We supply equipment to virtual-reality research groups. They want a palm-mounted haptic feedback device, so that a wearer feels virtual objects touch, press on and slide over the palm.

1. Contact: a smooth, blunt touch, one place at a time, anywhere in a 40 mm circle in the middle of the palm. It must stroke across the skin, lift 2.5 mm clear and land elsewhere, moving 30 mm in half a second.
2. Force: 10 N in the middle for a moment; 4.2 N as a short press anywhere in the circle. Light, medium and heavy objects are shown as 0.7, 1.5 and 2.5 N. The heavy one must be held for 45 s from cold, anywhere in the circle.
3. Hands: 72 to 90 mm across and 26 to 32 mm thick. The middle of the palm lies about 6 mm below its rim. The wearer puts the device on with the other hand, and nothing may dig into the wrist.
4. Size and mass: at most 65 g on the hand, within a 170 mm circle and 60 mm above the palm, leads apart.
5. Supply: 6 V, at most 14.4 W at peak. Controller and battery stand apart from the hand.
6. Heat: nothing beside the fingers above 55 °C in a room at 22 °C.
7. If the moving parts catch on something, they must come apart by hand and go back without tools.
8. Leave a seat at the contact for a coin vibration motor, 8 mm across and 3 mm thick, as a later option.
9. Volume: ten a year. Aim for 250 euro a unit in parts and shop time, any tooling spread over the first ten.
10. Our shop has sheet-metal tools, lathes, mills, a sewing bench, resin and filament printers and a laser cutter. Outside suppliers do moulding, casting, springs, plating and electronics.

The designer's answer:

**One point, or many**

The contact has to slide, so I first ask whether fixed points could fake it. At 10 mm spacing a 40 mm circle needs 13 points. With a 5.8 g servo each, that is 75 g of servos alone, against 65 g for everything. One moving point it is, with three axes.

Stacked slides would carry one motor on another, with cables flexing across the joints. A delta linkage keeps all three motors on the frame and moves only light parts. A delta hung above the palm is too tall, though. With 52 mm rods at 60° and a 14 mm tip, its motor axes stand 45 + 14 = 59 mm up, and their cases pass the 60 mm limit. So I turn it over. The motors sit round the palm on a ring, the cranks stand up and lean inward, and the rods come back down to a small platform in the opening.

The crank pivots lie 61 mm from the centre and 14 mm above the ring's skin side. Cranks are 35 mm and rods 52 mm between ball centres. An upright crank with its socket reaches 14 + 35 + 3.7 = 52.7 mm; a 45 mm crank would reach 62.7. With the tip 3 mm clear of the skin at the edge of the circle, the worst crank leans about 9° outward. I allow −10° to 80°.

**Ten newtons from three small servos**

At a 6 mm press in the middle, 1 mm of platform travel turns a crank about 0.024 rad. A third of 10 N therefore asks 3.33 / 0.024 = 139 N mm. One crank stands further off its radial line than the other two, so the load is shared unevenly and the worst servo sees about 0.157 N m.

I choose a bought coreless servo with a metal gearbox: 20 x 8.7 x 22 mm, 5.8 g, 0.157 N m at stall. That only just equals the need at this depth, without friction, for a moment. Three stalled servos draw 3 x 0.8 A x 6 V = 14.4 W, all that the supply allows. A 9 g servo would add nearly 10 g and use up the mass allowance. A crank sits straight on its servo's horn, and the output shaft's own bearings carry the overhang. At 857°/s unloaded the elbow moves at 0.52 m/s, so a 30 mm hop leaves most of the half second for starting and stopping.

Heat limits a long hold. In the middle, 2.5 N takes about 0.2 A per servo. At 6 V and an estimated 30 K/W, that ends 36 K above the room. So the controller smooths each servo's current over 100 s and lifts the tip when it passes 0.14 A, which is 25 K, or 47 °C.

**Keeping off the wrist**

Stood on end, a servo needs a plate only 11.8 mm deep along the radius, but the holder's lower end hangs 5.9 mm below the ring's skin side. That works beyond the edge of the palm, on the index and little-finger sides. At the wrist it would dig in, so there the servo lies flat, above the ring. The flat holder needs its screws under the servo, and this puts the crank 16.8 mm off its radial line, against 10.8 mm for the others. That costs reach, so I use it only once.

The ring is 78 mm inside, 86 mm outside and 4 mm thick, with three tapered tabs for the holders and two loops for the strap. A 10 N press lifts the ring with 5 N at each loop. The loop's bar, 1.7 x 3.2 mm over 22.6 mm, sees about 14 N mm, or under 8 MPa. The strap is two 18 mm elastic tapes. A 20 mm hook patch on 54 mm of pile gives 34 mm of adjustment, and one hand can close it.

The cost aim settles the process. A mould at, say, 1,500 euro would put 150 euro on each of the first ten units, and there are five such shapes. Milled aluminium would more than double the ring's mass. So ring, holders, cranks and platform are printed in PLA, with the layers of the ring and the cranks laid along their main loads. Holes that lie along the layers are drilled afterwards.

**Joints that swing and let go**

Two parallel rods per crank, 17 mm apart, keep the platform level. That makes twelve ball joints, and each must swing up to 50° across its stud. Catalogue link ends usually give about half of that. I buy the 4 mm steel balls on M2 studs and make the sockets.

A socket must also snap off by hand. Its lips are only 0.3 mm deep, finer than a filament print can form, and PLA is too brittle to spring over a ball. So the sockets are turned and milled from PA6 bar, with seat and lips bored in one pass.

The rods are 2 mm stainless wire, 34.5 mm long. Over 52 mm such a rod buckles at about 550 N and carries under 5 N, so strength doesn't set its diameter. Its ends stop on the drilled floors of the sockets. Those floors set the length and take the push; adhesive takes only pull.

The contact is an 8 mm stainless ball, turned in one piece with a 5 mm stem. Its pole sits 14 mm below the joint balls. At a 6 mm press that leaves 8 mm to the undented skin. Less the sockets' 3.7 mm radius and 0.7 mm of rise in the palm, they clear it by 3.6 mm in the middle, and by a little over 1 mm at the edge of the circle, where the palm rises more steeply.

**Putting it together**

The tapes are sewn round the ring's loops. The holders go on next, outer screw first, then the servos from behind until their ears bear. Horns are pressed into the cranks, and the cranks go on with the servos at mid-travel. The links are glued with both flat backs on the bench, so their mouths face the same way, and are snapped on last. Any link comes off again by hand. The leads leave fixed servos, so no cable crosses a joint.

**Check against the brief**

- Smooth, blunt touch: an 8 mm ball, with no edge near the skin; stroking is to be tested.
- Reach, 40 mm circle: met. At its edge a wrist link swings asin((16.8 + 20) / 52) = 45° aside, within the 50°. I expect about 46 mm. The tip covers some 22 cm², less than half of the ring's opening.
- Lift of 2.5 mm: met, with 3 mm at the circle's edge.
- 30 mm in half a second: to be tested; the free speed leaves ample room.
- 10 N in the middle: missed. It is just reached near full depth, at stall and with no margin, but at first touch the cranks' angles leave about 9.4 N. So before release a servo of this size and mass must be found that gives at least 0.184 N m at the same 0.8 A. That is 0.157 x 10 / 9.4 = 0.167 N m, and a tenth more for friction in the ball joints and for servos that stall below their catalogue torque. The model still has the 0.157 N m servo. Once the stronger one is found, its force is to be tested.
- 4.2 N anywhere: it asks about 0.10 N m, which the servos have. Presses deeper than 2.5 mm cover only about 16 cm², because the sockets meet the ring, so soft palms are to be tested.
- Heavy object for 45 s: the current limit allows about two minutes in the middle and one at the worst place. To be tested, with the 30 K/W. It can't be held without end. The light and medium objects ask less.
- 55 °C: 47 °C by the same estimate; to be tested. The PLA holders soften from about 55 °C, so they rest on it too.
- Hands: the strap sets from 104 to 138 mm and stretches, which covers the way round these hands, about 118 to 140 mm. Nothing hangs below the ring at the wrist. Near the finger roots the upright servos and holders do, and on a 90 mm hand the index-side servo may touch the edge of the palm, so the fit is to be tested, and its holder moved outward if it does.
- Mass: about 55 g of the 65 (ring and holders 15, servos 17.4, cranks 6, links 9, platform 6, strap 2). Met by estimate.
- Size: about 151 mm of the 170 across with the cranks fully out, and 52.7 mm above the ring's skin side, which is 58.7 mm above the hollow of the palm, against 60. Met.
- Supply: 14.4 W at 6 V, with nothing over. Met at a stall, but a reversal at speed draws more. So the controller must cap the three at 2.4 A together, which it doesn't yet. It stands apart with the battery.
- Apart by hand: about 20 N pulls a socket off, by estimate. To be tested. It snaps back without tools.
- Coin motor: met, with a well 8.2 mm wide and 3 mm deep. An 8 mm motor leaves only 0.1 mm all round, too little for its wires, so a 4 mm notch in the well's wall lets them out on the finger side. From there they need a loose loop to the ring, to be tried when the motor is added.
- Cost: not costed. Printing, hobby servos, stock balls and plain wire help, but parts and shop time, with twelve sockets a unit, must be added up against 250 euro before release.

Three more weaknesses stay open. There is no force sensor and no angle comes back, so force is only as good as the stored geometry. That the objects come out at 0.7, 1.5 and 2.5 N isn't shown: the controller must first be calibrated with the contact on a scale. The cranks have no stops. With all three near upright the links lie level and control is lost, so the controller must keep the sum of the leans above 40°. And a stalled servo can push 4.5 N at the elbow (5.3 N with the stronger one), while a link bound at the end of its swing unsnaps at about 3.5 N. The controller's 0.4 A limit holds the lasting push to about 2.2 N (2.6 N with the stronger one). The controller must also keep each link within 50° of swing, and its limits on lean and swing must be proven before release.

design.py (build123d, millimetres) builds the pieces and their assembly, and ends with product, the parts list, where each made piece names the folder of its shop programs. Its other words: bodies: what moves as one, the first standing still; joins: how the copies of a body hold; joints: a tree, each at 0 in the pose drawn; loops: pins that close a linkage; couples: gears, screws, belts and cables; cables: drawn only; order: each copy with the way it comes from, and how far; show: about six seconds of the product at work; stands: false if it is held, hung or bolted down; mounted: what a wall, door or bench holds; carries: the load of its use; yearly: how many are made in a year; spec: the ratings, loads, sizes and flows of such a product; drives: what moves each axis; tools: tool points with their payload. Part 1 of 2:

FILE: design.py
"""Palm-worn haptic display: an inverted delta of three micro servos on a printed ring."""

import math

from build123d import *


# Linkage. Each leg has its own frame: x outward, y anticlockwise, z up from the ring's skin side.
LEGS = {"wrist": 165, "little": 45, "index": 285}
UPRIGHT = ("little", "index")
RING_Z = 32  # from the strap behind the hand to the ring's skin side
PIVOT_R, PIVOT_Z = 61, 14
CRANK_L, LINK_L, PAIR, LOBE_R = 35, 52, 17, 10
EAR_Y = {"wrist": -6.5, "little": -0.5, "index": -0.5}  # where each servo's ears bear on its holder
CRANK_OUT, ELBOW_SET = 8.8, 1.5  # from the ears to the middle of the crank's root, and on to the middle of its cross boss
PLATFORM_AT = Vector(-2.3, 2.7, 2.2)
LEAN_RANGE = (-10, 80)  # a crank's lean from upright toward the centre; it leans outward when the tip comes to its side of the palm
SWING = 50  # the most sideways swing that the controller asks of a link; a socket is free to 55 degrees (less at a folded elbow, where less is asked)
PALM_HOLLOW = 6  # how far the middle of the palm lies below the ring's skin side; the controller stores it for each wearer

# Ring
RING_ID, RING_OD, RING_T, RING_EDGE = 78, 86, 4, 0.4
TAB_ROOT, TAB_TIP, WRIST_BLEND = 21, 8.6, 8
BOLT_R = (45.5, 51.7)
LOOP_AT, LOOP_SPAN, LOOP_R, LOOP_T, LOOP_CORNER = (75, 255), 38, 46.6, 3.2, 3
SLOT_SPAN, SLOT_W, LOOP_EDGE = 27, 1.9, 0.5

# Fasteners: thread, clearance hole, head diameter and height, lock nut across flats, its hexagon's height and its whole height
M2, M2_HOLE, M2_NUT = 2, 2.4, (4, 1.6, 2.2)
M16, M16_HOLE, M16_HEAD, M16_NUT = 1.6, 1.8, (3.2, 1.3), (3.2, 1.3, 1.78)
M2_PITCH, M16_PITCH = 0.4, 0.35
M2_PILOT, M16_PRINTED = 1.7, 2  # a stud forms its own thread in the pilot; an M1.6 passes the printed hole
LEAD_IN, HEAD_PLAY = 0.3, 0.15
SUNK_HEAD, SUNK_BELOW, CAP_HEAD = 4.5, 0.2, (3, 1.6)
FOOT_SCREW_L, SOLE_SCREW_L, EAR_SCREW_L = 10, 8, 6  # each stands more than two pitches out of its lock nut
HORN_SCREW_L, TIP_SCREW_L = 5, 5
DRILL_SLOPE = math.tan(math.radians(59))  # a 118 degree point

# Servo. Its frame: z along the output shaft from the ears' front face, x toward the output end.
CASE_L, CASE_W, CASE_WALL, CASE_R = 20, 8.7, 0.7, 0.8
CASE_END = CASE_W / 2
CASE_X = CASE_END - CASE_L / 2
BOTTOM_Z, SEAM_Z, DECK_Z, STEP_Z, ROOF_Z, COLLAR_Z = -14.4, -12.4, -2.4, 1.6, 4.2, 5.3
TOWER_L, COLLAR_D, BUSH_D, JOURNAL_D = 11.7, 6.4, 5.4, 4
EAR_SPAN, EAR_PITCH, EAR_T = 27, 24, 1
EAR_X = (CASE_X - EAR_PITCH / 2, CASE_X + EAR_PITCH / 2)
SPLINE_D, SPLINE_ROOT, SPLINE_TEETH, SPLINE_Z, SPLINE_TAPPED = 3.9, 3.5, 20, 7.6, 3.2
SHAFT_STEP, PIN_D, SPINDLE_D, PLAY = 3.6, 0.8, 1, 0.04  # four shafts in a row
PIN_FOOT, PIN_TOPS, ROTOR_L, SPINDLE_L = -2.9, (0.9, 4), 9, 2.7
MOTOR_D, MOTOR_L, POT_D, POT_L = 7, 10, 6, 3.4
BOARD_X, BOARD_W, BOARD_Z, BOARD_T = (-7, 3), 7, -10.2, 0.6
CHIP, CHIP_X = (3, 3, 0.9), (-5, -1.2)
WIRE_D, LEAD_Z = 0.8, -12.9
# Five meshes from the motor up: module, pinion's teeth, wheel's teeth, lower and upper face; 256:1 in all
MESHES = [(0.15, 10, 38, -2.3, -1.5), (0.15, 10, 38, -1.4, -0.6), (0.15, 12, 36, -0.5, 0.5), (0.2, 10, 26, 0.6, 1.8), (0.2, 11, 25, 1.9, 3.4)]
GEAR_X = [-n * SHAFT_STEP for n in (3, 2, 1, 0, 1, 0)]  # rotor, four compound gears, output
PLUG, PLUG_PITCH = (14, 7.9, 2.6), 2.54  # JR servo plug

# Holders, in the servo's frame
PLATE_L, PLATE_W, PLATE_T, PLATE_R, PLATE_EDGE, WINDOW_PLAY = 28.4, 11.8, 2, 2, 0.3, 0.2
RIB_H, RIB_TOP, RIB_W = 3, (6, 4.3), (2.4, 1.35)  # inner and outer rib
RIB_LOW = -19  # the inner rib runs on beside the lower ear, so that the servo's twist does not peel it off the plate
TAB_END = PIVOT_R - PLATE_W / 2  # an upright holder's plate stops on its tab's tip
FOOT_W, FOOT_T, FOOT_END = PLATE_T + RIB_H, 2, 42.8
GROOVE_DEPTH, GROOVE_PLAY = 1.8, 0.4  # an upright holder's foot slides into a groove of its tab, with the play of two printed faces
SOLE_R, SOLE_W, SOLE_T, SOLE_CORNER = (41.6, 65), 12.5, 3, 1.5
KEY_L, KEY_W, KEY_H, KEY_PLAY = 12, 5.8, 1.2, 0.15  # a key with 45 degree flanks under the sole centres the flat holder on its tab
NUT_FLOOR, NUT_PLAY = 1, 0.3  # the sole's nuts lie over the key, in pockets that keep them from turning; their screws end below the servo

# Crank and horn. Their frame: x along the arm, z along the shaft from the crank's middle plane.
ROOT_D, ROOT_T, NECK_T, ARM_EDGE = 9, 4.8, 3.4, 0.4
TAPER_FROM, TAPER_TO = 4, 32
BOSS_L, BOSS_D, BOSS_END_D = 8.6, 4.7, 4
FLANK = math.degrees(math.asin((ROOT_D - BOSS_D) / 2 / CRANK_L))
HORN_HUB, HORN_ARM, HORN_TAIL, HORN_SIDE, HORN_W, HORN_T = 5.4, 10, 6, 4.2, 2.4, 1.3
HORN_Z = (COLLAR_Z + 0.3 - CRANK_OUT, SPLINE_Z + HORN_T - CRANK_OUT)
POCKET_PLAY, POCKET_LEAD, HEAD_SINK = 0.15, 15, 0.5  # round the horn's hub and side arms, which carry no torque
HORN_GRIP = 0.04  # interference of the horn's long arm and tail in the crank's milled slot, so that they drive it without play
DRIVE_SLOT = (HORN_ARM + HORN_TAIL + 2 * POCKET_PLAY, HORN_W - HORN_GRIP)
ARM_MIDDLE = (HORN_ARM - HORN_TAIL) / 2

# Ball joints and links. A socket's frame: x along the rod, z out of its mouth.
BALL_D, BALL_NECK, BALL_FLANGE, STUD_L = 4, 1.6, (3.4, 0.7), 4  # a stock linkage ball with an M2 stud
BALL_OUT = (PAIR - BOSS_L) / 2
CUP_D, CUP_BACK, CUP_MOUTH, CUP_TIP = 7.4, 3.2, 1.8, 3.5
# Two slits part the cup into two seats on the rod's line, which carry the link's push and pull, and two cheeks between them.
# The cheeks spring over the ball, each with a lip: about 3% strain, and about 20 N to pull it off
CHEEK_W, SLIT_W, SLIT_Z = 2, 0.5, -1.5
CHANNEL_FROM, CHANNEL_END, CHANNEL_W, CHANNEL_R, CHANNEL_Z = 1.1, 4.2, 3.8, 1.1, 0.3  # the stud swings in a channel over each seat
SEAT_D, LIP, MOUTH_LEAD = BALL_D + 0.04, 0.3, 30
THROAT_D = BALL_D - 2 * LIP
THROAT_Z, FLARE = math.sqrt(SEAT_D**2 - THROAT_D**2) / 2, math.tan(math.radians(MOUTH_LEAD))
FLOOR_D, FLOOR_Z, FLOOR_R = 3.2, -2.1, 1  # the floor clears the ball, and is rounded where the cheeks bend most
SLEEVE_D, SLEEVE_END, SLEEVE_EDGE = 5.4, 12.5, 0.6
TIP_FLAT, SLEEVE_FROM = math.sqrt(CUP_D**2 - 4 * CUP_TIP**2), math.sqrt(CUP_D**2 - SLEEVE_D**2) / 2
# A flute in the sleeve's mouth side makes room for the stud, its boss and the platform's lobe at full swing
FLUTE_D, FLUTE_X, FLUTE_Z, FLUTE_RISE = 6, 3.5, 0.1, 16
# The rod's ends stop on the drilled floors of its two sockets, which sets the link's length and carries the press.
# The bond takes only pull; it cures with both sockets' flat backs on the bench, which turns their mouths the same way
ROD_D, ROD_L, ROD_PLAY, ROD_CHAMFER = 2, 34.5, 0.1, 0.3
ROD_END = (LINK_L - ROD_L) / 2
ROD_BORE = ROD_D + ROD_PLAY
BORE_FROM = ROD_END + (ROD_PLAY / 2 + ROD_CHAMFER) / DRILL_SLOPE

# Platform and contact ball, from the plane of the six balls
NOTCH_W = 4  # lets the wires of that motor out of its well, between two lobes
HUB_D, HUB_TOP, WELL_D, WELL_DEPTH = 11, 4.5, 8.2, 3  # the well is for an optional 8 x 3 coin vibration motor, which this unit lacks
LOBE_W, LOBE_END, LOBE_TOP, UNDERSIDE, LOBE_BOSS_D = 4.4, 13.5, 2.6, -3, 4.8
HUB_EDGE, LOBE_EDGE, LOBE_BLEND = 0.4, 1.5, 1  # the lobes' tops are well rounded, so that a link can lean over them
# The contact ball stands on a stem, so that the sockets stay off the skin at the deepest press, and pass over the ring at a light one
TIP_D, TIP_Z = 8, -10
STEM_D, STEM_SUNK, STEM_PLAY = 5, 1.2, 0.3
TIP_DRILL, TIP_THREAD, TIP_DEPTH = 1.25, 4, 5
TIP_NECK, STEM_TOP = math.sqrt(TIP_D**2 - STEM_D**2) / 2, UNDERSIDE + STEM_SUNK - TIP_Z  # from the ball's centre
POLE_Z = TIP_Z - TIP_D / 2

# Strap: two elastic tapes, drawn straight across where they follow the arched bars
STRAP_W, STRAP_T, STRAP_GAP = 18, 0.8, 0.1
STRAP_R, STRAP_JOG, STRAP_LAP, EYE_DROP = 16, 45, 8, 4  # the run behind the hand and its sewn laps
# Hook-and-loop closure behind the hand. The strap is drawn 134 long from skin side to skin side; with the whole hook gripping
# it can be set from 104 to 138, so that it is stretched on hands from 72 x 26 to 90 x 32
PATCH_W, PATCH_T, HOOK_L, PILE_L, LET_OUT = 16, 0.8, 20, 54, 4
HOOK_X = (PILE_L - HOOK_L) / 2 - LET_OUT
TAPES = {"outer": (HOOK_L / 2 - HOOK_X, 0), "inner": (PILE_L / 2, STRAP_T + 2 * PATCH_T)}  # how far each runs past the middle, and how high

UP = (Align.CENTER, Align.CENTER, Align.MIN)
DOWN = (Align.CENTER, Align.CENTER, Align.MAX)


def level(z):
    return Plane.XY.offset(z)


def polar(r, degrees):
    return r * math.cos(math.radians(degrees)), r * math.sin(math.radians(degrees))


# ---------------------------------------------------------------- frame

def key_outline(play=0):
    with BuildSketch() as outline:
        Rectangle(KEY_L + 2 * play, KEY_W + 2 * play)
    return outline.sketch


def make_ring():
    with BuildPart() as loop:
        with BuildSketch() as arch:
            with BuildLine():
                outer = CenterArc((0, 0), LOOP_R, -LOOP_SPAN / 2, LOOP_SPAN)
                inner = CenterArc((0, 0), (RING_ID + RING_OD) / 4, -LOOP_SPAN / 2, LOOP_SPAN)
                Line(outer @ 0, inner @ 0)
                Line(outer @ 1, inner @ 1)
            make_face()
            fillet(arch.vertices().sort_by(Axis.X)[-2:], LOOP_CORNER)
            SlotArc(Edge.make_circle((RING_OD + SLOT_W) / 2, start_angle=-SLOT_SPAN / 2, end_angle=SLOT_SPAN / 2), SLOT_W, mode=Mode.SUBTRACT)
        extrude(amount=LOOP_T)
        chamfer(loop.faces().sort_by(Axis.Z)[-1].edges(), LOOP_EDGE)
    with BuildPart() as ring:
        with BuildSketch() as plan:
            Circle(RING_OD / 2)
            root = math.sqrt(RING_OD**2 - TAB_ROOT**2) / 2
            with PolarLocations(0, 3, LEGS["wrist"]):
                Polygon((root, -TAB_ROOT / 2), (TAB_END, -TAB_TIP / 2), (TAB_END, TAB_TIP / 2), (root, TAB_ROOT / 2), align=None)
            fillet(plan.vertices().sort_by_distance(polar(root, LEGS["wrist"]))[:4].filter_by(lambda v: v.distance_to((0, 0, 0)) < TAB_END), WRIST_BLEND)
            Circle(RING_ID / 2, mode=Mode.SUBTRACT)
        extrude(amount=RING_T)
        chamfer(ring.edges().filter_by(Plane.XY), RING_EDGE)
        with Locations(*[Rot(0, 0, angle) for angle in LOOP_AT]):
            add(loop.part)
        with BuildSketch(level(RING_T)):
            with Locations(*[Rot(0, 0, LEGS[name]) * Pos(FOOT_END - GROOVE_PLAY, 0) for name in UPRIGHT]):
                Rectangle(PIVOT_R - FOOT_END, FOOT_W + GROOVE_PLAY, align=(Align.MIN, Align.CENTER))
        extrude(amount=-GROOVE_DEPTH, mode=Mode.SUBTRACT)
        nest = Rot(0, 0, LEGS["wrist"]) * Pos(sum(BOLT_R) / 2, 0, RING_T) * key_outline(KEY_PLAY)
        extrude(nest, amount=KEY_H, dir=(0, 0, -1), taper=45, mode=Mode.SUBTRACT)
        with Locations(*[Plane((*polar(r, angle), 0), z_dir=(0, 0, -1)) for angle in LEGS.values() for r in BOLT_R]):
            CounterSinkHole(M2_HOLE / 2, SUNK_HEAD / 2 + SUNK_BELOW, counter_sink_angle=90)  # the heads lie just below the face that bears on the skin
    return ring.part


def servo_seat(corner=0):
    """The window, with corners of that radius, and the ear holes that both kinds of holder have."""
    with BuildSketch() as seat:
        with Locations((CASE_X, 0)):
            Rectangle(CASE_L + 2 * WINDOW_PLAY, CASE_W + 2 * WINDOW_PLAY)
        if corner:
            fillet(seat.vertices(), corner)
        with Locations(*[(x, 0) for x in EAR_X]):
            Circle(M16_PRINTED / 2)
    return seat.sketch


def window_rim(holder, z):
    """The straight edges at height z that the servo's case passes on its way in."""
    reach = (CASE_L / 2 + WINDOW_PLAY + 0.01, CASE_W / 2 + WINDOW_PLAY + 0.01)
    return [e for e in holder.edges().filter_by(GeomType.LINE).filter_by(Plane.XY)
            if abs(e.center().Z - z) < 0.01 and abs(e.center().X - CASE_X) < reach[0] and abs(e.center().Y) < reach[1]]


def make_upright_holder():
    tab_top = RING_T - PIVOT_Z
    side, reach = PLATE_W / 2, PIVOT_R - FOOT_END
    with BuildPart() as holder:
        with BuildSketch() as plate:
            with Locations((CASE_X, 0)):
                RectangleRounded(PLATE_L, PLATE_W, PLATE_R)
        extrude(amount=PLATE_T)
        chamfer(holder.edges().filter_by(Plane.XY), PLATE_EDGE)
        with BuildSketch(level(PLATE_T)):
            for way, top, width in zip((1, -1), RIB_TOP, RIB_W):
                with Locations((CASE_X, way * (CASE_W / 2 + WINDOW_PLAY + width / 2))):
                    Rectangle(2 * (top - CASE_X), width)
            with Locations((tab_top, side)):  # room for the tab's tip
                Rectangle(PLATE_L, reach, align=(Align.MAX, Align.MIN), mode=Mode.SUBTRACT)
        extrude(amount=-FOOT_W)
        with BuildSketch(level(PLATE_EDGE)):  # the inner rib's lower end follows the plate's corner
            with Locations((RIB_LOW, CASE_W / 2 + WINDOW_PLAY)):
                Rectangle(tab_top - RIB_LOW, RIB_W[0], align=Align.MIN)
            add(plate.sketch, mode=Mode.INTERSECT)
        extrude(amount=-PLATE_EDGE - RIB_H)
        with Locations((tab_top - GROOVE_DEPTH, side, -RIB_H)):  # the foot
            Box(GROOVE_DEPTH + FOOT_T, reach - side, FOOT_W, align=Align.MIN)
        chamfer(holder.edges().filter_by(Axis.X).group_by(Axis.Y)[-1], LEAD_IN)
        extrude(servo_seat(CASE_R), amount=PLATE_T, mode=Mode.SUBTRACT)  # round corners, where the ears' load enters the ribs
        chamfer(window_rim(holder, -RIB_H), LEAD_IN)
        with Locations(*[Plane((0, PIVOT_R - r, EAR_Y["index"]), z_dir=(1, 0, 0)) for r in BOLT_R]):
            Hole(M2_HOLE / 2)
    return holder.part


def make_flat_holder():
    sole_y, (inner, outer) = RING_T - PIVOT_Z, (r - PIVOT_R for r in SOLE_R)
    with BuildPart() as holder:
        with BuildSketch() as plate:
            with Locations((CASE_X, sole_y)):
                Rectangle(PLATE_L, PLATE_W / 2 - sole_y, align=(Align.CENTER, Align.MIN))
            fillet(plate.vertices(), PLATE_R)
        extrude(amount=PLATE_T)
        chamfer(holder.edges().filter_by(Plane.XY), PLATE_EDGE)
        with BuildSketch(Plane((0, sole_y, 0), x_dir=(1, 0, 0), z_dir=(0, 1, 0))) as sole:
            with Locations((inner, -PLATE_T)):
                Rectangle(outer - inner, SOLE_W + PLATE_T, align=Align.MIN)
            fillet(sole.vertices().group_by(Axis.Y)[-1], SOLE_CORNER)
        extrude(amount=SOLE_T)
        under = Plane((sum(BOLT_R) / 2 - PIVOT_R, sole_y, EAR_Y["wrist"]), x_dir=(1, 0, 0), z_dir=(0, -1, 0))
        extrude(under * key_outline(), amount=KEY_H, taper=45)
        extrude(servo_seat(), amount=PLATE_T, mode=Mode.SUBTRACT)
        chamfer(window_rim(holder, 0), LEAD_IN)
        seats = [Plane((r - PIVOT_R, sole_y + NUT_FLOOR, EAR_Y["wrist"]), x_dir=(0, 0, 1), z_dir=(0, 1, 0)) for r in BOLT_R]
        with BuildSketch(*seats):
            RegularPolygon((M2_NUT[0] + NUT_PLAY) / 2, 6, major_radius=False)
        extrude(amount=SOLE_T - NUT_FLOOR, mode=Mode.SUBTRACT)
        with Locations(*seats):
            Hole(M2_HOLE / 2)
    return holder.part


def strap_run(tape):
    """One tape from its free end: straight lengths, and after each the bend's angle and inner radius."""
    tail, height = TAPES[tape]
    rise_x = RING_OD / 2 + STRAP_GAP
    eye_w = LOOP_R - rise_x - STRAP_T
    jog = math.radians(STRAP_JOG)
    jog_l = (eye_w - STRAP_GAP - 3 * STRAP_T * (1 - math.cos(jog))) / math.sin(jog)
    rise_l = RING_Z + LOOP_T - 2 * STRAP_T - STRAP_R - height
    return [(tail + rise_x - STRAP_R, 90, STRAP_R), (rise_l, -90, STRAP_T), (eye_w - 2 * STRAP_T, -90, STRAP_T),
            (EYE_DROP, -STRAP_JOG, STRAP_T), (jog_l, STRAP_JOG, STRAP_T), (STRAP_LAP, 0, 0)]


def make_strap(tape):
    with BuildPart() as strap:
        with BuildSketch(Plane.XZ):
            at, heading = Vector(-TAPES[tape][0], STRAP_T / 2), 0
            for length, angle, radius in strap_run(tape):
                with Locations(Location(at, heading)):
                    Rectangle(length, STRAP_T, align=(Align.MIN, Align.CENTER))
                at += Vector(polar(length, heading))
                if angle:
                    side = math.copysign(90, angle)
                    centre = at + Vector(polar(radius + STRAP_T / 2, heading + side))
                    with BuildLine():
                        arcs = [CenterArc(centre, r, heading - side + min(angle, 0), abs(angle)) for r in (radius, radius + STRAP_T)]
                        Line(arcs[0] @ 0, arcs[1] @ 0)
                        Line(arcs[0] @ 1, arcs[1] @ 1)
                    make_face()
                    heading += angle
                    at = centre + Vector(polar(radius + STRAP_T / 2, heading - side))
        extrude(amount=STRAP_W / 2, both=True)
    return strap.part


def make_outer_strap():
    return make_strap("outer")


def make_inner_strap():
    return make_strap("inner")


def make_patch(length):
    with BuildPart() as patch:
        Box(length, PATCH_W, PATCH_T, align=UP)
    return patch.part


# ---------------------------------------------------------------- linkage

def cross_boss(diameter, waist):
    """Half section of the barrel that carries two balls, about y, with their pilot hole."""
    end, rim, bore = BOSS_L / 2, BOSS_END_D / 2, M2_PILOT / 2
    with BuildSketch() as half:
        with BuildLine():
            side = Line((bore, 0), (bore, end - LEAD_IN))
            face = Polyline(side @ 1, (bore + LEAD_IN, end), (rim, end))
            middle = Polyline(side @ 0, (diameter / 2, 0), (diameter / 2, waist / 2))
            TangentArc(middle @ 1, face @ 1, tangent=(0, 1))
        make_face()
        mirror(about=Plane.XZ)
    return half.sketch


def horn_outline():
    with BuildSketch() as cross:
        Circle(HORN_HUB / 2)
        with Locations((ARM_MIDDLE, 0)):
            SlotOverall(HORN_ARM + HORN_TAIL, HORN_W)
        Rectangle(HORN_W, 2 * HORN_SIDE)
    return cross.sketch


def make_crank():
    """Its arm points FLANK degrees below x, so that one flank lies level on the printer's bed."""
    arm = Rot(0, 0, -FLANK)
    elbow = arm * Pos(CRANK_L, 0, ELBOW_SET)
    with BuildPart() as crank:
        with BuildSketch(arm):
            with BuildLine():
                root = CenterArc((0, 0), ROOT_D / 2, 90 - FLANK, 180 + 2 * FLANK)
                tip = CenterArc((CRANK_L, 0), BOSS_D / 2, FLANK - 90, 180 - 2 * FLANK)
                Line(root @ 1, tip @ 0)
                Line(tip @ 1, root @ 0)
            make_face()
        extrude(amount=ROOT_T, both=True)
        with BuildSketch(arm * Plane.XZ.location):
            stations = [(-ROOT_D, 0, ROOT_T), (TAPER_FROM, 0, ROOT_T), (TAPER_TO, ELBOW_SET, NECK_T), (CRANK_L + BOSS_D, ELBOW_SET, NECK_T)]
            Polygon(*[(x, z - t / 2) for x, z, t in stations], *[(x, z + t / 2) for x, z, t in stations[::-1]], align=None)
        extrude(amount=ROOT_D, both=True, mode=Mode.INTERSECT)
        chamfer([edge for face in crank.faces() if abs(face.normal_at().Z) < 0.01 for edge in face.edges() if abs(edge.tangent_at().Z) < 0.5], ARM_EDGE)
        with Locations(elbow):
            Hole(M2_PILOT / 2)
        revolve(elbow * Plane.XZ.location * cross_boss(BOSS_D, NECK_T - 2 * ARM_EDGE), Axis.Z.located(elbow))
        with BuildSketch(arm * Pos(0, 0, HORN_Z[1])):  # the horn's pocket, open at both flanks and at the root's end
            Circle(HORN_HUB / 2 + POCKET_PLAY)
            Rectangle(HORN_W + 2 * POCKET_PLAY, 2 * ROOT_D)
            with Locations((ARM_MIDDLE, 0)):
                SlotOverall(*DRIVE_SLOT)
        extrude(amount=-ROOT_T, mode=Mode.SUBTRACT)
        with BuildSketch(arm * Pos(ARM_MIDDLE, 0, HORN_Z[1] - HORN_T) * Rot(180, 0, 0)):
            SlotOverall(*DRIVE_SLOT)
        extrude(amount=HORN_T, taper=-POCKET_LEAD, mode=Mode.SUBTRACT)
        with Locations(Plane((0, 0, -ROOT_T / 2), z_dir=(0, 0, -1))):
            CounterSinkHole(HORN_HUB / 2, HORN_HUB / 2 + POCKET_PLAY + LEAD_IN, 1, 90)
        with Locations((0, 0, ROOT_T / 2)):
            CounterBoreHole(M16_PRINTED / 2, M16_HEAD[0] / 2 + HEAD_PLAY, HEAD_SINK)
    return crank.part


def make_socket():
    with BuildPart() as socket:
        with BuildSketch(Plane.XZ) as blank:
            with BuildLine():
                cup = RadiusArc((-CUP_TIP, TIP_FLAT / 2), (SLEEVE_FROM, SLEEVE_D / 2), CUP_D / 2)
                Polyline(cup @ 1, (SLEEVE_END, SLEEVE_D / 2), (SLEEVE_END, 0), (-CUP_TIP, 0), cup @ 0)
            make_face()
            fillet(blank.vertices().group_by(Axis.X)[-1].sort_by(Axis.Y)[-1], SLEEVE_EDGE)
        revolve(axis=Axis.X)
        split(bisect_by=level(-CUP_BACK))
        with BuildSketch(level(CUP_MOUTH)):
            Rectangle(2 * CHANNEL_END, 2 * CUP_D)
        extrude(amount=CUP_D, mode=Mode.SUBTRACT)
        with BuildSketch(level(SLIT_Z)):
            with GridLocations(CHEEK_W + SLIT_W, 0, 2, 1):
                Rectangle(SLIT_W, 2 * CUP_D)
        extrude(amount=CUP_D, mode=Mode.SUBTRACT)
        with BuildSketch(level(CHANNEL_Z)):
            with GridLocations(CHANNEL_END + CHANNEL_FROM, 0, 2, 1):
                RectangleRounded(CHANNEL_END - CHANNEL_FROM, CHANNEL_W, CHANNEL_R)
        extrude(amount=CUP_D, mode=Mode.SUBTRACT)
        with BuildSketch(Plane.XZ):  # seat, floor, and the lead-in to the lips
            Circle(SEAT_D / 2)
            RectangleRounded(FLOOR_D, -2 * FLOOR_Z, FLOOR_R)
            Polygon((0, THROAT_Z), (THROAT_D / 2, THROAT_Z), (THROAT_D / 2 + FLARE * (CUP_MOUTH - THROAT_Z), CUP_MOUTH), (0, CUP_MOUTH), align=None)
            split(bisect_by=Plane.YZ)
        revolve(axis=Axis.Z, mode=Mode.SUBTRACT)
        flute = Plane.XY.offset(FLUTE_Z + FLUTE_D / 2).location * Pos(FLUTE_X, 0) * Rot(0, -FLUTE_RISE, 0)
        with BuildSketch(flute):
            with Locations((SLEEVE_END / 2, 0)):
                SlotCenterToCenter(SLEEVE_END, FLUTE_D)
            split(bisect_by=Plane.XZ)
        revolve(axis=Axis.X.located(flute), mode=Mode.SUBTRACT)
        with Locations(Plane.YZ.offset(SLEEVE_END)):
            CounterSinkHole(ROD_BORE / 2, ROD_BORE / 2 + LEAD_IN, SLEEVE_END - BORE_FROM, 90)
        with Locations(Plane.YZ.offset(BORE_FROM)):
            Cone(0, ROD_BORE / 2, ROD_BORE / 2 / DRILL_SLOPE, align=DOWN, mode=Mode.SUBTRACT)
    return socket.part


def make_rod():
    with BuildPart() as rod:
        Cylinder(ROD_D / 2, ROD_L, align=UP)
        chamfer(rod.edges().filter_by(GeomType.CIRCLE), ROD_CHAMFER)
    return rod.part


def make_platform():
    with BuildPart() as platform:
        with BuildSketch(level(UNDERSIDE)) as plan:
            Circle(HUB_D / 2)
            with PolarLocations(LOBE_END / 2, 3):
                SlotOverall(LOBE_END, LOBE_W)
            fillet([v for v in plan.vertices() if abs(math.hypot(v.X, v.Y) - HUB_D / 2) < 0.01], LOBE_BLEND)
        extrude(amount=LOBE_TOP - UNDERSIDE)
        chamfer(platform.faces().sort_by(Axis.Z)[0].edges(), LEAD_IN)
        fillet(platform.faces().sort_by(Axis.Z)[-1].edges(), LOBE_EDGE)
        Cylinder(HUB_D / 2, HUB_TOP, align=UP)
        fillet(platform.faces().sort_by(Axis.Z)[-1].edges(), HUB_EDGE)
        for angle in (0, 120, 240):
            lobe = Rot(0, 0, angle) * Pos(LOBE_R, 0)
            with Locations(lobe * Rot(90, 0, 0)):
                Cylinder(M2_PILOT / 2, BOSS_L, mode=Mode.SUBTRACT)
            revolve(lobe * cross_boss(LOBE_BOSS_D, NECK_T), Axis.Y.located(lobe))
        with Locations((0, 0, HUB_TOP)):
            CounterSinkHole(WELL_D / 2, WELL_D / 2 + LEAD_IN, WELL_DEPTH, 90)
            Box(HUB_D, NOTCH_W, WELL_DEPTH, align=(Align.MAX, Align.CENTER, Align.MAX), mode=Mode.SUBTRACT)
        with Locations((0, 0, HUB_TOP - WELL_DEPTH)):
            CounterBoreHole(M16_PRINTED / 2, CAP_HEAD[0] / 2 + HEAD_PLAY, CAP_HEAD[1])
        with Locations(Plane((0, 0, UNDERSIDE), z_dir=(0, 0, -1))):  # the contact ball's pilot
            CounterSinkHole((STEM_D + STEM_PLAY) / 2, (STEM_D + STEM_PLAY) / 2 + LEAD_IN, STEM_SUNK, 90)
    return platform.part


def make_contact_ball():
    top = STEM_TOP
    point = TIP_DRILL / 2 / DRILL_SLOPE
    with BuildPart() as ball:
        with BuildSketch(Plane.XZ):
            with BuildLine():
                ThreePointArc((0, -TIP_D / 2), (TIP_D / 2, 0), (STEM_D / 2, TIP_NECK))
                Polyline((STEM_D / 2, TIP_NECK), (STEM_D / 2, top - LEAD_IN), (STEM_D / 2 - LEAD_IN, top), (M16 / 2, top), (M16 / 2, top - TIP_THREAD),
                         (TIP_DRILL / 2, top - TIP_THREAD), (TIP_DRILL / 2, top - TIP_DEPTH), (0, top - TIP_DEPTH - point), (0, -TIP_D / 2))
            make_face()
        revolve(axis=Axis.Z)
    return ball.part


def make_linkage_ball():
    flange_d, flange_t = BALL_FLANGE
    with BuildPart() as ball:
        Sphere(BALL_D / 2)
        Cylinder(BALL_NECK / 2, BALL_OUT, align=UP)
        with Locations((0, 0, BALL_OUT)):
            Cylinder(flange_d / 2, flange_t, align=DOWN)
            Cylinder(M2 / 2, STUD_L, align=UP)
        with BuildSketch(level(-BALL_D / 2)):
            RegularPolygon(0.75, 6, major_radius=False)
        extrude(amount=1.6, mode=Mode.SUBTRACT)
    return ball.part


# ---------------------------------------------------------------- the bought servo, seen through its clear case

def case_outline(inset=0):
    with BuildSketch() as outline:
        with Locations((CASE_X, 0)):
            RectangleRounded(CASE_L - 2 * inset, CASE_W - 2 * inset, max(CASE_R - inset, 0.3))
    return outline.sketch


def tower_outline(inset=0):
    with BuildSketch() as outline:
        with Locations((CASE_END - TOWER_L / 2, 0)):
            RectangleRounded(TOWER_L - 2 * inset, CASE_W - 2 * inset, 3 - inset)
    return outline.sketch


def teeth(module, count):
    """Outline of an involute spur gear, 20 degrees, with a tooth on +x."""
    pitch, pressure = module * count / 2, math.radians(20)
    base, root, tip = pitch * math.cos(pressure), pitch - 1.25 * module, pitch + module
    involute = lambda angle: math.tan(angle) - angle
    half = lambda r: math.degrees((math.pi / 2 - 0.1) / count + involute(pressure) - involute(math.acos(min(base / r, 1))))
    flank = [(root, half(root)), (pitch - module / 2, half(pitch - module / 2)), (pitch + module / 4, half(pitch + module / 4)), (tip, half(tip))]
    tooth = [(r, -a) for r, a in flank] + flank[::-1]
    with BuildSketch() as outline:
        Polygon(*[polar(r, a + 360 * k / count) for k in range(count) for r, a in tooth], align=None)
    return outline.sketch


def spline_outline(play=0):
    with BuildSketch() as outline:
        Polygon(*[polar((SPLINE_ROOT if k % 2 else SPLINE_D) / 2 + play, 180 * k / SPLINE_TEETH) for k in range(2 * SPLINE_TEETH)], align=None)
    return outline.sketch


def make_servo_case():
    with BuildPart() as case:
        extrude(level(SEAM_Z) * case_outline(), amount=DECK_Z - SEAM_Z)
        extrude(level(SEAM_Z) * case_outline(CASE_WALL), amount=DECK_Z - CASE_WALL - SEAM_Z, mode=Mode.SUBTRACT)
        with Locations((GEAR_X[0], 0, DECK_Z), (0, 0, DECK_Z)):
            Hole(SPINDLE_D / 2 + 0.1)
        with Locations((GEAR_X[1], 0, DECK_Z), (GEAR_X[2], 0, DECK_Z)):
            Hole(PIN_D / 2, DECK_Z - PIN_FOOT)
    return case.part


def make_servo_gear_cover():
    with BuildPart() as cover:
        extrude(level(DECK_Z) * case_outline(), amount=STEP_Z - DECK_Z)
        extrude(level(STEP_Z) * tower_outline(), amount=ROOF_Z - STEP_Z)
        Cylinder(COLLAR_D / 2, COLLAR_Z, align=UP)
        with BuildSketch():
            with Locations((CASE_X, 0)):
                RectangleRounded(EAR_SPAN, CASE_W, CASE_R)
            with Locations(*[(x, 0) for x in EAR_X]):
                Circle(M16_HOLE / 2, mode=Mode.SUBTRACT)
        extrude(amount=-EAR_T)
        extrude(level(DECK_Z) * case_outline(CASE_WALL), amount=MESHES[2][3] - DECK_Z, mode=Mode.SUBTRACT)
        extrude(level(DECK_Z) * tower_outline(CASE_WALL), amount=ROOF_Z - CASE_WALL - DECK_Z, mode=Mode.SUBTRACT)
        with Locations((0, 0, COLLAR_Z)):
            Hole(BUSH_D / 2)
        for x, top in zip(GEAR_X[1:3], PIN_TOPS):
            with Locations((x, 0, DECK_Z)):
                Cylinder(PIN_D / 2, top - DECK_Z, align=UP, mode=Mode.SUBTRACT)
    return cover.part


def make_servo_bottom():
    with BuildPart() as bottom:
        extrude(level(BOTTOM_Z) * case_outline(), amount=SEAM_Z - BOTTOM_Z)
        chamfer(bottom.faces().sort_by(Axis.Z)[0].edges(), 0.4)
        extrude(level(SEAM_Z) * case_outline(CASE_WALL), amount=BOTTOM_Z + CASE_WALL - SEAM_Z, mode=Mode.SUBTRACT)
        with Locations((CASE_END, 0, LEAD_Z)):
            Box(3 * CASE_WALL, 3 * WIRE_D + 0.4, 2 * (SEAM_Z - LEAD_Z), mode=Mode.SUBTRACT)
    return bottom.part


def make_servo_bush():
    with BuildPart() as bush:
        with BuildSketch(level(ROOF_Z - CASE_WALL)):
            Circle(BUSH_D / 2)
            Circle((JOURNAL_D + PLAY) / 2, mode=Mode.SUBTRACT)
        extrude(amount=COLLAR_Z - ROOF_Z + CASE_WALL)
    return bush.part


def make_servo_pin(top):
    with BuildPart() as pin:
        with BuildSketch(level(top)):
            Circle(PIN_D / 2)
        extrude(amount=PIN_FOOT - top)
    return pin.part


def make_servo_motor():
    with BuildPart() as motor:
        with Locations((0, 0, DECK_Z - CASE_WALL)):
            Cylinder(MOTOR_D / 2, MOTOR_L, align=DOWN)
            chamfer(motor.edges().filter_by(GeomType.CIRCLE), 0.3)
            Hole((PIN_D + PLAY) / 2, ROTOR_L + PLAY)
    return motor.part


def make_servo_rotor():
    module, count, _, low, high = MESHES[0]
    with BuildPart() as rotor:
        extrude(level(low) * teeth(module, count), amount=high - low)
        with BuildSketch(level(low)):
            Circle(PIN_D / 2)
        extrude(amount=DECK_Z - CASE_WALL - ROTOR_L - low)
    return rotor.part


def make_servo_gear(n):
    """Compound gear 1 to 4: the wheel of one mesh under the pinion of the next."""
    (module, _, wheel, low, high), (next_module, pinion, _, _, top) = MESHES[n - 1], MESHES[n]
    with BuildPart() as gear:
        extrude(level(low) * teeth(module, wheel), amount=high - low)
        extrude(level(high) * teeth(next_module, pinion), amount=top - high)
        Hole(((PIN_D if GEAR_X[n] else SPINDLE_D) + PLAY) / 2)
    return gear.part


def make_servo_output():
    module, _, wheel, low, high = MESHES[-1]
    with BuildPart() as output:
        extrude(level(low) * teeth(module, wheel), amount=high - low)
        with Locations((0, 0, high)):
            Cylinder(JOURNAL_D / 2, COLLAR_Z + 0.1 - high, align=UP)
        extrude(level(COLLAR_Z) * spline_outline(), amount=SPLINE_Z - COLLAR_Z)
        with BuildSketch(level(low)):
            Circle(SPINDLE_D / 2)
        extrude(amount=DECK_Z - CASE_WALL - SPINDLE_L - low)
        with Locations((0, 0, SPLINE_Z)):
            Hole(M16 / 2, SPLINE_TAPPED)
    return output.part


def make_servo_potentiometer():
    top = DECK_Z - CASE_WALL
    with BuildPart() as pot:
        with Locations((0, 0, top)):
            Cylinder(POT_D / 2, POT_L, align=DOWN)
            Hole((SPINDLE_D + PLAY) / 2, SPINDLE_L + PLAY)
        with BuildSketch(level(top - POT_L)):  # three legs, soldered to the board
            with Locations((1.6, 0)), GridLocations(0, 1.8, 1, 3):
                Rectangle(0.4, 0.8)
        extrude(amount=BOARD_Z + BOARD_T - top + POT_L)
    return pot.part


def make_servo_board():
    with BuildPart() as board:
        with Locations((sum(BOARD_X) / 2, 0, BOARD_Z)):
            Box(BOARD_X[1] - BOARD_X[0], BOARD_W, BOARD_T, align=UP)
    return board.part


def make_servo_chip():
    with BuildPart() as chip:  # eight leads at 0.65 mm
        Box(*CHIP, align=UP)
        with GridLocations(0.65, CHIP[1], 4, 2):
            Box(0.3, 0.8, 0.2, align=UP)
    return chip.part


def make_horn():
    low, high = HORN_Z
    with BuildPart() as horn:
        extrude(level(high) * horn_outline(), amount=-HORN_T)
        with Locations((0, 0, low)):
            Cylinder(HORN_HUB / 2, high - low, align=UP)
        extrude(level(low) * spline_outline(0.01), amount=SPLINE_Z - CRANK_OUT - low, mode=Mode.SUBTRACT)
        Hole(M16_HOLE / 2)
        with Locations((-HORN_TAIL + 1.2, 0), *[(HORN_ARM - 1.2 - 2 * k, 0) for k in range(3)]):
            Hole(0.45)
    return horn.part


def make_plug():
    length, width, height = PLUG
    with BuildPart() as plug:
        Box(length, width, height, align=(Align.MIN, Align.CENTER, Align.MIN))
        chamfer(plug.edges().filter_by(Axis.X).group_by(Axis.Z)[-1], 0.6)  # the key
        with GridLocations(0, PLUG_PITCH, 1, 3):
            with Locations((0, 0, height / 2)):
                Box(6, 1.6, 1.6, mode=Mode.SUBTRACT)
            with Locations((length, 0, height / 2)):
                Box(12, 0.8, 0.8, mode=Mode.SUBTRACT)
            with Locations((length * 0.6, 0, height)):
                Box(4, 1.4, 0.6, mode=Mode.SUBTRACT)
    return plug.part


# ---------------------------------------------------------------- fasteners

def make_pan_screw(d, length, head):
    with BuildPart() as screw:
        Cylinder(head[0] / 2, head[1], align=UP)
        fillet(screw.edges().sort_by(Axis.Z)[-1], 0.5 * head[1])
        Cylinder(d / 2, length, align=DOWN)
        with BuildSketch(level(head[1])):
            Rectangle(d, d / 4)
            Rectangle(d / 4, d)
        extrude(amount=-0.6 * head[1], mode=Mode.SUBTRACT)
    return screw.part


def make_sunk_screw(length):
    with BuildPart() as screw:
        Cone(M2 / 2, SUNK_HEAD / 2, (SUNK_HEAD - M2) / 2, align=DOWN)
        Cylinder(M2 / 2, length, align=DOWN)
        with BuildSketch():
            RegularPolygon(0.65, 6, major_radius=False)
        extrude(amount=-0.8, mode=Mode.SUBTRACT)
    return screw.part


def make_cap_screw():
    with BuildPart() as screw:
        Cylinder(CAP_HEAD[0] / 2, CAP_HEAD[1], align=UP)
        Cylinder(M16 / 2, TIP_SCREW_L, align=DOWN)
        with BuildSketch(level(CAP_HEAD[1])):
            RegularPolygon(0.75, 6, major_radius=False)
        extrude(amount=-0.9, mode=Mode.SUBTRACT)
    return screw.part


def make_nut(d, size):
    flats, height, whole = size
    with BuildPart() as nut:
        Cylinder(flats * 0.58, height, align=UP)
        chamfer(nut.edges().filter_by(GeomType.CIRCLE), flats * 0.07)
        with BuildSketch():
            RegularPolygon(flats / 2, 6, major_radius=False)
        extrude(amount=height, mode=Mode.INTERSECT)
        with Locations((0, 0, height)):  # the collar over the nylon insert
            Cone(flats * 0.47, flats * 0.4, whole - height, align=UP)
        Hole(d / 2)
    return nut.part


# ---------------------------------------------------------------- where everything stands

FLIP = Rot(180, 0, 0)
LEG = {name: Pos(0, 0, RING_Z) * Rot(0, 0, angle) for name, angle in LEGS.items()}
OUTWARD = {name: Vector(polar(1, angle)) for name, angle in LEGS.items()}
ACROSS = {name: Vector(polar(1, angle + 90)) for name, angle in LEGS.items()}
PLATFORM = Pos(PLATFORM_AT + Vector(0, 0, RING_Z)) * Rot(0, 0, LEGS["wrist"])
SIDES = [(name, side) for name in LEGS for side in (1, -1)]  # 1: the link on the servo's side


def lean(name, at=PLATFORM_AT):
    """The crank's lean from upright that brings the platform to that place."""
    inward = PIVOT_R - LOBE_R - at.dot(OUTWARD[name])
    aside = at.dot(ACROSS[name]) - EAR_Y[name] + CRANK_OUT + ELBOW_SET
    up = at.Z - PIVOT_Z
    span = math.hypot(inward, up)
    return math.degrees(math.atan2(inward, up) - math.acos((CRANK_L**2 + span**2 + aside**2 - LINK_L**2) / (2 * CRANK_L * span)))


def gear_turns(name):
    """The angles of rotor, gears and output at which their teeth mesh."""
    turns = [lean(name) + (90 if name == "wrist" else 0)]
    for n in reversed(range(len(MESHES))):
        _, pinion, wheel, _, _ = MESHES[n]
        toward = 180 if GEAR_X[n] < GEAR_X[n + 1] else 0
        turns.insert(0, toward + 180 + (180 - wheel * (turns[0] - toward)) / pinion)
    return turns


SERVO = {name: LEG[name] * Location(Plane((PIVOT_R, EAR_Y[name], PIVOT_Z), x_dir=(1, 0, 0) if name == "wrist" else (0, 0, 1), z_dir=(0, -1, 0))) for name in LEGS}
GEAR = {name: [SERVO[name] * Pos(x, 0) * Rot(0, 0, turn) for x, turn in zip(GEAR_X, gear_turns(name))] for name in LEGS}
CRANK = {name: GEAR[name][-1] * Pos(0, 0, CRANK_OUT) for name in LEGS}
ELBOW = {(name, side): (CRANK[name] * Pos(CRANK_L, 0, ELBOW_SET - side * PAIR / 2)).position for name, side in SIDES}
ANKLE = {(name, side): PLATFORM.position + OUTWARD[name] * LOBE_R + ACROSS[name] * side * PAIR / 2 for name, side in SIDES}


def ball_place(centres, name, side):
    return Location(Plane(centres[name, side], z_dir=ACROSS[name] * -side))


def socket_place(here, there, name, side):
    along, stud = (there[name, side] - here[name, side]).normalized(), ACROSS[name] * -side
    return Location(Plane(here[name, side], x_dir=along, z_dir=stud - along * stud.dot(along)))

LEAD_WAY = {
    "wrist": [(-73, 7, 46), (-80, 6, 45), (-86, 10, 43), (-89, 17, 40), (-87, 25, 37), (-82, 35, 33), (-72, 47, 28), (-59, 56, 23), (-43, 70, 15), (-29, 80, 5)],
    "little": [(34, 54, 56), (35, 58, 57), (39, 64, 54), (47, 74, 47), (57, 87, 37), (69, 95, 25), (80, 98, 15), (84, 105, 7), (76, 112, 4), (62, 111, 2), (48, 107, 1.5)],
    "index": [(29, -56, 55), (32, -58, 56), (36, -60, 52), (43, -64, 45), (50, -67, 38), (52, -71, 31), (47, -72, 25), (40, -71, 19), (35, -67, 14), (31, -62, 9), (30, -51, 4), (34, -38, 2), (43, -23, 1.5)],
}
PLUG_AT = {"wrist": (-19, 87, 27), "little": (36, 105, 185), "index": (50, -8, 75)}
PLUG_PLACE = {name: Pos(x, y) * Rot(0, 0, heading) for name, (x, y, heading) in PLUG_AT.items()}

if __name__ == "__main__":
    ring, upright_holder, flat_holder = make_ring(), make_upright_holder(), make_flat_holder()
    outer_strap, inner_strap, hook_patch, pile_patch = make_outer_strap(), make_inner_strap(), make_patch(HOOK_L), make_patch(PILE_L)
    crank, socket, rod, platform, contact_ball = make_crank(), make_socket(), make_rod(), make_platform(), make_contact_ball()
    linkage_ball, horn, plug = make_linkage_ball(), make_horn(), make_plug()
    case, gear_cover, bottom, bush = make_servo_case(), make_servo_gear_cover(), make_servo_bottom(), make_servo_bush()
    motor, rotor, output, potentiometer = make_servo_motor(), make_servo_rotor(), make_servo_output(), make_servo_potentiometer()
    short_pin, long_pin, board, chip = *map(make_servo_pin, PIN_TOPS), make_servo_board(), make_servo_chip()
    gears = {n: make_servo_gear(n) for n in (1, 2, 3, 4)}
    ear_screw, horn_screw = make_pan_screw(M16, EAR_SCREW_L, M16_HEAD), make_pan_screw(M16, HORN_SCREW_L, M16_HEAD)
    foot_screw, sole_screw = make_sunk_screw(FOOT_SCREW_L), make_sunk_screw(SOLE_SCREW_L)
    tip_screw, holder_nut, ear_nut = make_cap_screw(), make_nut(M2, M2_NUT), make_nut(M16, M16_NUT)
    assembly = Compound(children=[
        Pos(0, 0, RING_Z) * ring,  # Ring-1
        Rot(0, 0, LOOP_AT[0]) * outer_strap,  # Outer strap-1
        Pos(0, 0, STRAP_T) * Rot(0, 0, LOOP_AT[0]) * Pos(HOOK_X, 0) * hook_patch,  # Hook patch-1
        Pos(0, 0, STRAP_T + PATCH_T) * Rot(0, 0, LOOP_AT[1]) * pile_patch,  # Pile patch-1
        Pos(0, 0, TAPES["inner"][1]) * Rot(0, 0, LOOP_AT[1]) * inner_strap,  # Inner strap-1
        SERVO["wrist"] * flat_holder,  # Flat holder-1
        *[SERVO[n] * upright_holder for n in UPRIGHT],  # Upright holder
        *[LEG["wrist"] * Pos(r, 0, SUNK_BELOW) * FLIP * sole_screw for r in BOLT_R],  # Sole screw
        *[LEG[n] * Pos(r, 0, SUNK_BELOW) * FLIP * foot_screw for n in UPRIGHT for r in BOLT_R],  # Foot screw
        *[LEG[n] * Pos(r, 0, RING_T + (FOOT_T if n in UPRIGHT else NUT_FLOOR)) * Rot(0, 0, 30) * holder_nut for n in LEGS for r in BOLT_R],  # Holder nut
        *[SERVO[n] * case for n in LEGS],  # Servo case
        *[SERVO[n] * gear_cover for n in LEGS],  # Servo gear cover
        *[SERVO[n] * bottom for n in LEGS],  # Servo bottom
        *[SERVO[n] * bush for n in LEGS],  # Servo bush
        *[SERVO[n] * Pos(GEAR_X[1], 0) * short_pin for n in LEGS],  # Servo short pin
        *[SERVO[n] * Pos(GEAR_X[2], 0) * long_pin for n in LEGS],  # Servo long pin
        *[SERVO[n] * Pos(GEAR_X[0], 0) * motor for n in LEGS],  # Servo motor
        *[SERVO[n] * potentiometer for n in LEGS],  # Servo potentiometer
        *[SERVO[n] * board for n in LEGS],  # Servo board
        *[SERVO[n] * Pos(CHIP_X[0], 0, BOARD_Z + BOARD_T) * chip for n in LEGS],  # Servo H bridge
        *[SERVO[n] * Pos(CHIP_X[1], 0, BOARD_Z + BOARD_T) * chip for n in LEGS],  # Servo control chip
        *[GEAR[n][0] * rotor for n in LEGS],  # Servo rotor
        *[GEAR[n][1] * gears[1] for n in LEGS],  # Servo first gear
        *[GEAR[n][2] * gears[2] for n in LEGS],  # Servo second gear
        *[GEAR[n][3] * gears[3] for n in LEGS],  # Servo third gear
        *[GEAR[n][4] * gears[4] for n in LEGS],  # Servo fourth gear
        *[GEAR[n][5] * output for n in LEGS],  # Servo output
        *[PLUG_PLACE[n] * plug for n in LEGS],  # Plug
        *[SERVO[n] * Pos(x, 0, -EAR_T) * FLIP * ear_screw for n in LEGS for x in EAR_X],  # Ear screw
        *[SERVO[n] * Pos(x, 0, PLATE_T) * ear_nut for n in LEGS for x in EAR_X],  # Ear nut
        *[CRANK[n] * horn for n in LEGS],  # Horn
        *[CRANK[n] * Rot(0, 0, FLANK) * crank for n in LEGS],  # Crank
        *[CRANK[n] * Pos(0, 0, ROOT_T / 2 - HEAD_SINK) * horn_screw for n in LEGS],  # Horn screw
        *[ball_place(centres, *s) * linkage_ball for centres in (ELBOW, ANKLE) for s in SIDES],  # Linkage ball
        *[socket_place(here, there, *s) * socket for here, there in ((ELBOW, ANKLE), (ANKLE, ELBOW)) for s in SIDES],  # Socket
        *[socket_place(ELBOW, ANKLE, *s) * Pos(ROD_END, 0) * Rot(0, 90, 0) * rod for s in SIDES],  # Rod
        PLATFORM * platform,  # Platform-1
        PLATFORM * Pos(0, 0, TIP_Z) * contact_ball,  # Contact ball-1
        PLATFORM * Pos(0, 0, HUB_TOP - WELL_DEPTH - CAP_HEAD[1]) * tip_screw,  # Tip screw-1
    ])

# ---------------------------------------------------------------- the product

ORANGE = "#ff9626 plastic"
SERVO_UNIT = "micro servo 20 x 8.7 x 22 mm, 5.8 g, 180 deg travel, 4.8 to 6 V, 0.8 A, 0.157 N m stall, 143 rpm, with coreless motor and 256:1 metal gearbox"
GEAR_STEEL = ("hardened steel", "blackened steel")
SERVO_PARTS = {  # material, finish and grams, all estimates; the rest of the servo's weight is its lead and plug
    "Servo case": ("PC", "clear", 0.5),
    "Servo gear cover": ("PC", "clear", 0.5),
    "Servo bottom": ("PC", "clear", 0.22),
    "Servo bush": ("steel", "steel", 0.15),
    "Servo short pin": ("hardened steel", "steel", 0.02),
    "Servo long pin": ("hardened steel", "steel", 0.03),
    "Servo motor": ("steel", "steel", 1.8),
    "Servo potentiometer": ("PBT-GF30", "black plastic", 0.3),
    "Servo board": ("FR4", "#1e3a26 plastic", 0.15),
    "Servo H bridge": ("epoxy", "black plastic", 0.03),
    "Servo control chip": ("epoxy", "black plastic", 0.03),
    "Servo rotor": ("brass", "brass", 0.05),
    "Servo first gear": ("brass", "brass", 0.17),
    "Servo second gear": (*GEAR_STEEL, 0.17),
    "Servo third gear": (*GEAR_STEEL, 0.2),
    "Servo fourth gear": (*GEAR_STEEL, 0.22),
    "Servo output": (*GEAR_STEEL, 0.65),
}
SERVO_THREADS = {"Servo output": {"threads": [{"male": False, "d": M16, "pitch": M16_PITCH, "from": [0, 0, SPLINE_Z], "to": [0, 0, SPLINE_Z - SPLINE_TAPPED]}]}}
TRAIN = ["rotor", "first gear", "second gear", "third gear", "fourth gear", "output"]
NUMBER = {name: k + 1 for k, name in enumerate(LEGS)}
LINK = {(name, side): f"{name} link {'a' if side > 0 else 'b'}" for name, side in SIDES}
LINK_NO = {s: k + 1 for k, s in enumerate(SIDES)}


def xyz(v):
    return [round(c, 4) for c in v]


def in_servo(name, *point):
    return (SERVO[name] * Pos(*point)).position


def wire(d, finish, points):
    """A cable on the frame through these points."""
    ways = [(b - a).normalized() for a, b in zip(points, points[1:])]
    return {"d": d, "finish": finish, "through": [["frame", xyz(p), xyz((a + b).normalized())] for p, a, b in zip(points, ways[:1] + ways, ways + ways[-1:])]}


def lead(name, n, finish):
    """Wire n (-1, 0, 1) of a servo's flat lead, from its pad under the board to its contact in the plug."""
    start = [in_servo(name, x, n * WIRE_D, z) for x, z in ((-2.5, BOARD_Z - WIRE_D / 2), (2, LEAD_Z), (CASE_END, LEAD_Z), (CASE_END + 2, LEAD_Z))]
    way, side, middle = [in_servo(name, CASE_END + 2, 0, LEAD_Z), *map(Vector, LEAD_WAY[name]), PLUG_PLACE[name].position], in_servo(name, 0, 1, 0) - in_servo(name, 0, 0, 0), []
    for before, here, after in zip(way, way[1:], way[2:]):
        along = (after - before).normalized()
        side = (side - along * side.dot(along)).normalized()
        middle.append(here + side * n * WIRE_D)
    hand = math.copysign(1, side.dot(Vector(polar(1, PLUG_AT[name][2] + 90))))
    end = [(PLUG_PLACE[name] * Pos(x, hand * n * PLUG_PITCH, PLUG[2] / 2)).position for x in (-1, 3)]
    return wire(WIRE_D, finish, start + middle + end)


def motor_wire(name, n, finish):
    rear = DECK_Z - CASE_WALL - MOTOR_L
    return wire(0.4, finish, [in_servo(name, x, n * 1.9, z) for x, z in ((GEAR_X[0], rear - 0.2), (-8, rear - 0.3), (-6, rear + 0.3), (-4, BOARD_Z - 0.2))])


def steps_of_strap(tape, patch, side):
    return [{"group": f"{tape} tape", "steps": [{"put": [f"{tape} strap-1"]}, {"put": [f"{patch} patch-1"], "from": [0, 0, side], "travel": 10}]},
            {"put": [f"@{tape} tape"], "in_place": "threaded"}]


def steps_of_leg(name):
    k, shaft, up = NUMBER[name], xyz(-ACROSS[name]), [0, 0, 1]
    back, two = xyz(ACROSS[name]), (2 * NUMBER[name] - 1, 2 * NUMBER[name])
    holder, way = (f"Upright holder-{k - 1}", xyz(OUTWARD[name])) if name in UPRIGHT else ("Flat holder-1", up)
    bolts = [[{"put": [f"Foot screw-{n - 2}" if name in UPRIGHT else f"Sole screw-{n}"], "from": [0, 0, -1], "travel": 14}, {"put": [f"Holder nut-{n}"], "from": up, "travel": 20}] for n in two]
    return [
        {"put": [holder], "from": way, "travel": 16},
        *bolts[1], *bolts[0],  # the outer bolt first, while a spanner still reaches its nut from the ring's side
        {"put": [f"{part}-{k}" for part in (*SERVO_PARTS, "Plug")], "from": back, "travel": 25},  # the plug comes on the servo's lead
        {"put": [f"Ear screw-{n}" for n in two], "from": back, "travel": 20},
        {"put": [f"Ear nut-{n}" for n in two], "from": shaft, "travel": 10},
        {"group": f"{name} crank", "steps": [{"put": [f"Crank-{k}"]}, {"put": [f"Horn-{k}"], "from": back, "travel": 10},
                                             *[{"put": [f"Linkage ball-{LINK_NO[name, side]}"], "from": xyz(ACROSS[name] * side), "travel": 8} for side in (1, -1)]]},
        {"put": [f"@{name} crank"], "from": shaft, "travel": 15},  # with the servo driven to mid-travel; the controller stores what is left of the zero
        {"put": [f"Horn screw-{k}"], "from": shaft, "travel": 10},
    ]


def steps_of_link(s):
    k, along = LINK_NO[s], (ANKLE[s] - ELBOW[s]).normalized()
    return [{"group": LINK[s], "steps": [{"put": [f"Rod-{k}"]}, {"put": [f"Socket-{k}"], "from": xyz(-along), "travel": 10}, {"put": [f"Socket-{k + 6}"], "from": xyz(along), "travel": 10}]},
            {"put": [f"@{LINK[s]}"], "path": [xyz(ACROSS[s[0]] * s[1] * 4), [0, 0, 50]]}]


PLATFORM_STEPS = [
    {"group": "platform", "steps": [{"put": ["Platform-1"]}, *[{"put": [f"Linkage ball-{LINK_NO[name, side] + 6}"], "from": xyz(ACROSS[name] * side), "travel": 8} for name, side in SIDES],
                                    {"put": ["Contact ball-1"], "from": [0, 0, -1], "travel": 8}, {"put": ["Tip screw-1"], "from": [0, 0, 1], "travel": 12}]},
    {"put": ["@platform"], "path": [xyz(ACROSS["wrist"] * -4), [0, 0, -20]]},
]


def over_palm(x, y, height):
    """The platform's place when the tip stands so high over the skin; below zero it presses. The palm rises to the ring's bore."""
    skin = -PALM_HOLLOW * (1 - (math.hypot(x, y) / (RING_ID / 2)) ** 2)
    return Vector(x, y, skin + height - POLE_Z)


CLEAR, TOUCH, PRESS, STROKE_R = 3, -1, -4, 21
HOPS = [(-13, 14), (0, -20)]
TOUCHES = [(over_palm(0, 0, PALM_HOLLOW + CLEAR), 0.5), (over_palm(0, 0, PRESS), 0.6), (over_palm(STROKE_R, 0, TOUCH), 0.5),
           *[(over_palm(*polar(STROKE_R, a), TOUCH), 0.2) for a in range(30, 361, 30)], (over_palm(STROKE_R, 0, CLEAR), 0.2),
           *[(over_palm(*at, height), seconds) for at in HOPS for height, seconds in ((CLEAR, 0.4), (PRESS, 0.3), (CLEAR, 0.2))], (PLATFORM_AT, 0.4)]
LINK_RANGE = {"tilt": [-60, 60], "lean": [-SWING, SWING], "turn": [-30, 30]}
BALL_RANGE = {"tilt": [-SWING, SWING], "lean": [-SWING, SWING], "turn": [-90, 90]}

product = {
    "name": "Palm-worn delta haptic display",
    "yearly": 10,
    "pieces": {
        "Ring": {"folder": "ring", "material": "PLA", "finish": ORANGE},
        "Flat holder": {"folder": "flat_holder", "material": "PLA", "finish": ORANGE},
        "Upright holder": {"folder": "upright_holder", "material": "PLA", "finish": ORANGE},
        "Crank": {"folder": "crank", "material": "PLA", "finish": ORANGE},
        "Platform": {"folder": "platform", "material": "PLA", "finish": ORANGE},
        "Socket": {"folder": "socket", "material": "PA6", "finish": "white plastic"},
        "Rod": {"folder": "rod", "material": "stainless steel 304", "finish": "stainless steel"},
        "Contact ball": {"folder": "contact_ball", "material": "stainless steel 303", "finish": "stainless steel"},
        "Outer strap": {"folder": "outer_strap", "material": "fabric", "finish": "black fabric"},
        "Inner strap": {"folder": "inner_strap", "material": "fabric", "finish": "black fabric"},
        "Hook patch": {"bought": f"sew-on hook tape {PATCH_W} x {HOOK_L}", "material": "fabric", "finish": "black fabric", "grams": 0.15},
        "Pile patch": {"bought": f"sew-on loop tape {PATCH_W} x {PILE_L}", "material": "fabric", "finish": "black fabric", "grams": 0.25},
        **{part: {"bought": SERVO_UNIT, "material": material, "finish": finish, "grams": grams, **SERVO_THREADS.get(part, {})} for part, (material, finish, grams) in SERVO_PARTS.items()},
        # The horn comes with longer arms, which are cut short by hand; it is drawn as cut
        "Horn": {"bought": "cross horn for a 3.9 mm 20-tooth spline", "material": "PA6", "finish": "#f0ecec plastic", "grams": 0.12},
        "Plug": {"bought": "JR plug, 3 ways at 2.54 mm, 3 A", "material": "PA6", "finish": "black plastic", "grams": 0.5},
        "Linkage ball": {"bought": "linkage ball 4 mm with M2 x 4 stud", "material": "steel", "finish": "chrome", "grams": 0.4,
                         "threads": [{"male": True, "d": M2, "pitch": -M2_PITCH, "from": [0, 0, BALL_OUT], "to": [0, 0, BALL_OUT + STUD_L]}]},
        "Foot screw": {"bought": f"ISO10642 M2x{FOOT_SCREW_L}", "finish": "stainless steel"},
        "Sole screw": {"bought": f"ISO10642 M2x{SOLE_SCREW_L}", "finish": "stainless steel"},
        "Holder nut": {"bought": "ISO10511 M2", "finish": "blackened steel"},
        "Ear screw": {"bought": f"ISO7045 M1.6x{EAR_SCREW_L}", "finish": "stainless steel"},
        "Ear nut": {"bought": "ISO10511 M1.6", "finish": "stainless steel"},
        # Horn and tip screws are bought with a nylon locking patch on the thread
        "Horn screw": {"bought": f"ISO7045 M1.6x{HORN_SCREW_L}", "finish": "stainless steel"},
        "Tip screw": {"bought": f"ISO4762 M1.6x{TIP_SCREW_L}", "finish": "blackened steel"},
    },
    "bodies": {
        "frame": ["Ring-1"],
        **{f"{name} crank": [f"{piece}-{k}" for piece in ("Crank", "Horn", "Horn screw", "Servo output")] + [f"Linkage ball-{LINK_NO[name, side]}" for side in (1, -1)] for name, k in NUMBER.items()},
        **{f"{name} {gear}": [f"Servo {gear}-{k}"] for name, k in NUMBER.items() for gear in TRAIN[:-1]},
        **{LINK[s]: [f"Rod-{k}", f"Socket-{k}", f"Socket-{k + 6}"] for s, k in LINK_NO.items()},
        "platform": ["Platform-1", "Contact ball-1", "Tip screw-1", *[f"Linkage ball-{k + 6}" for k in LINK_NO.values()]],
    },
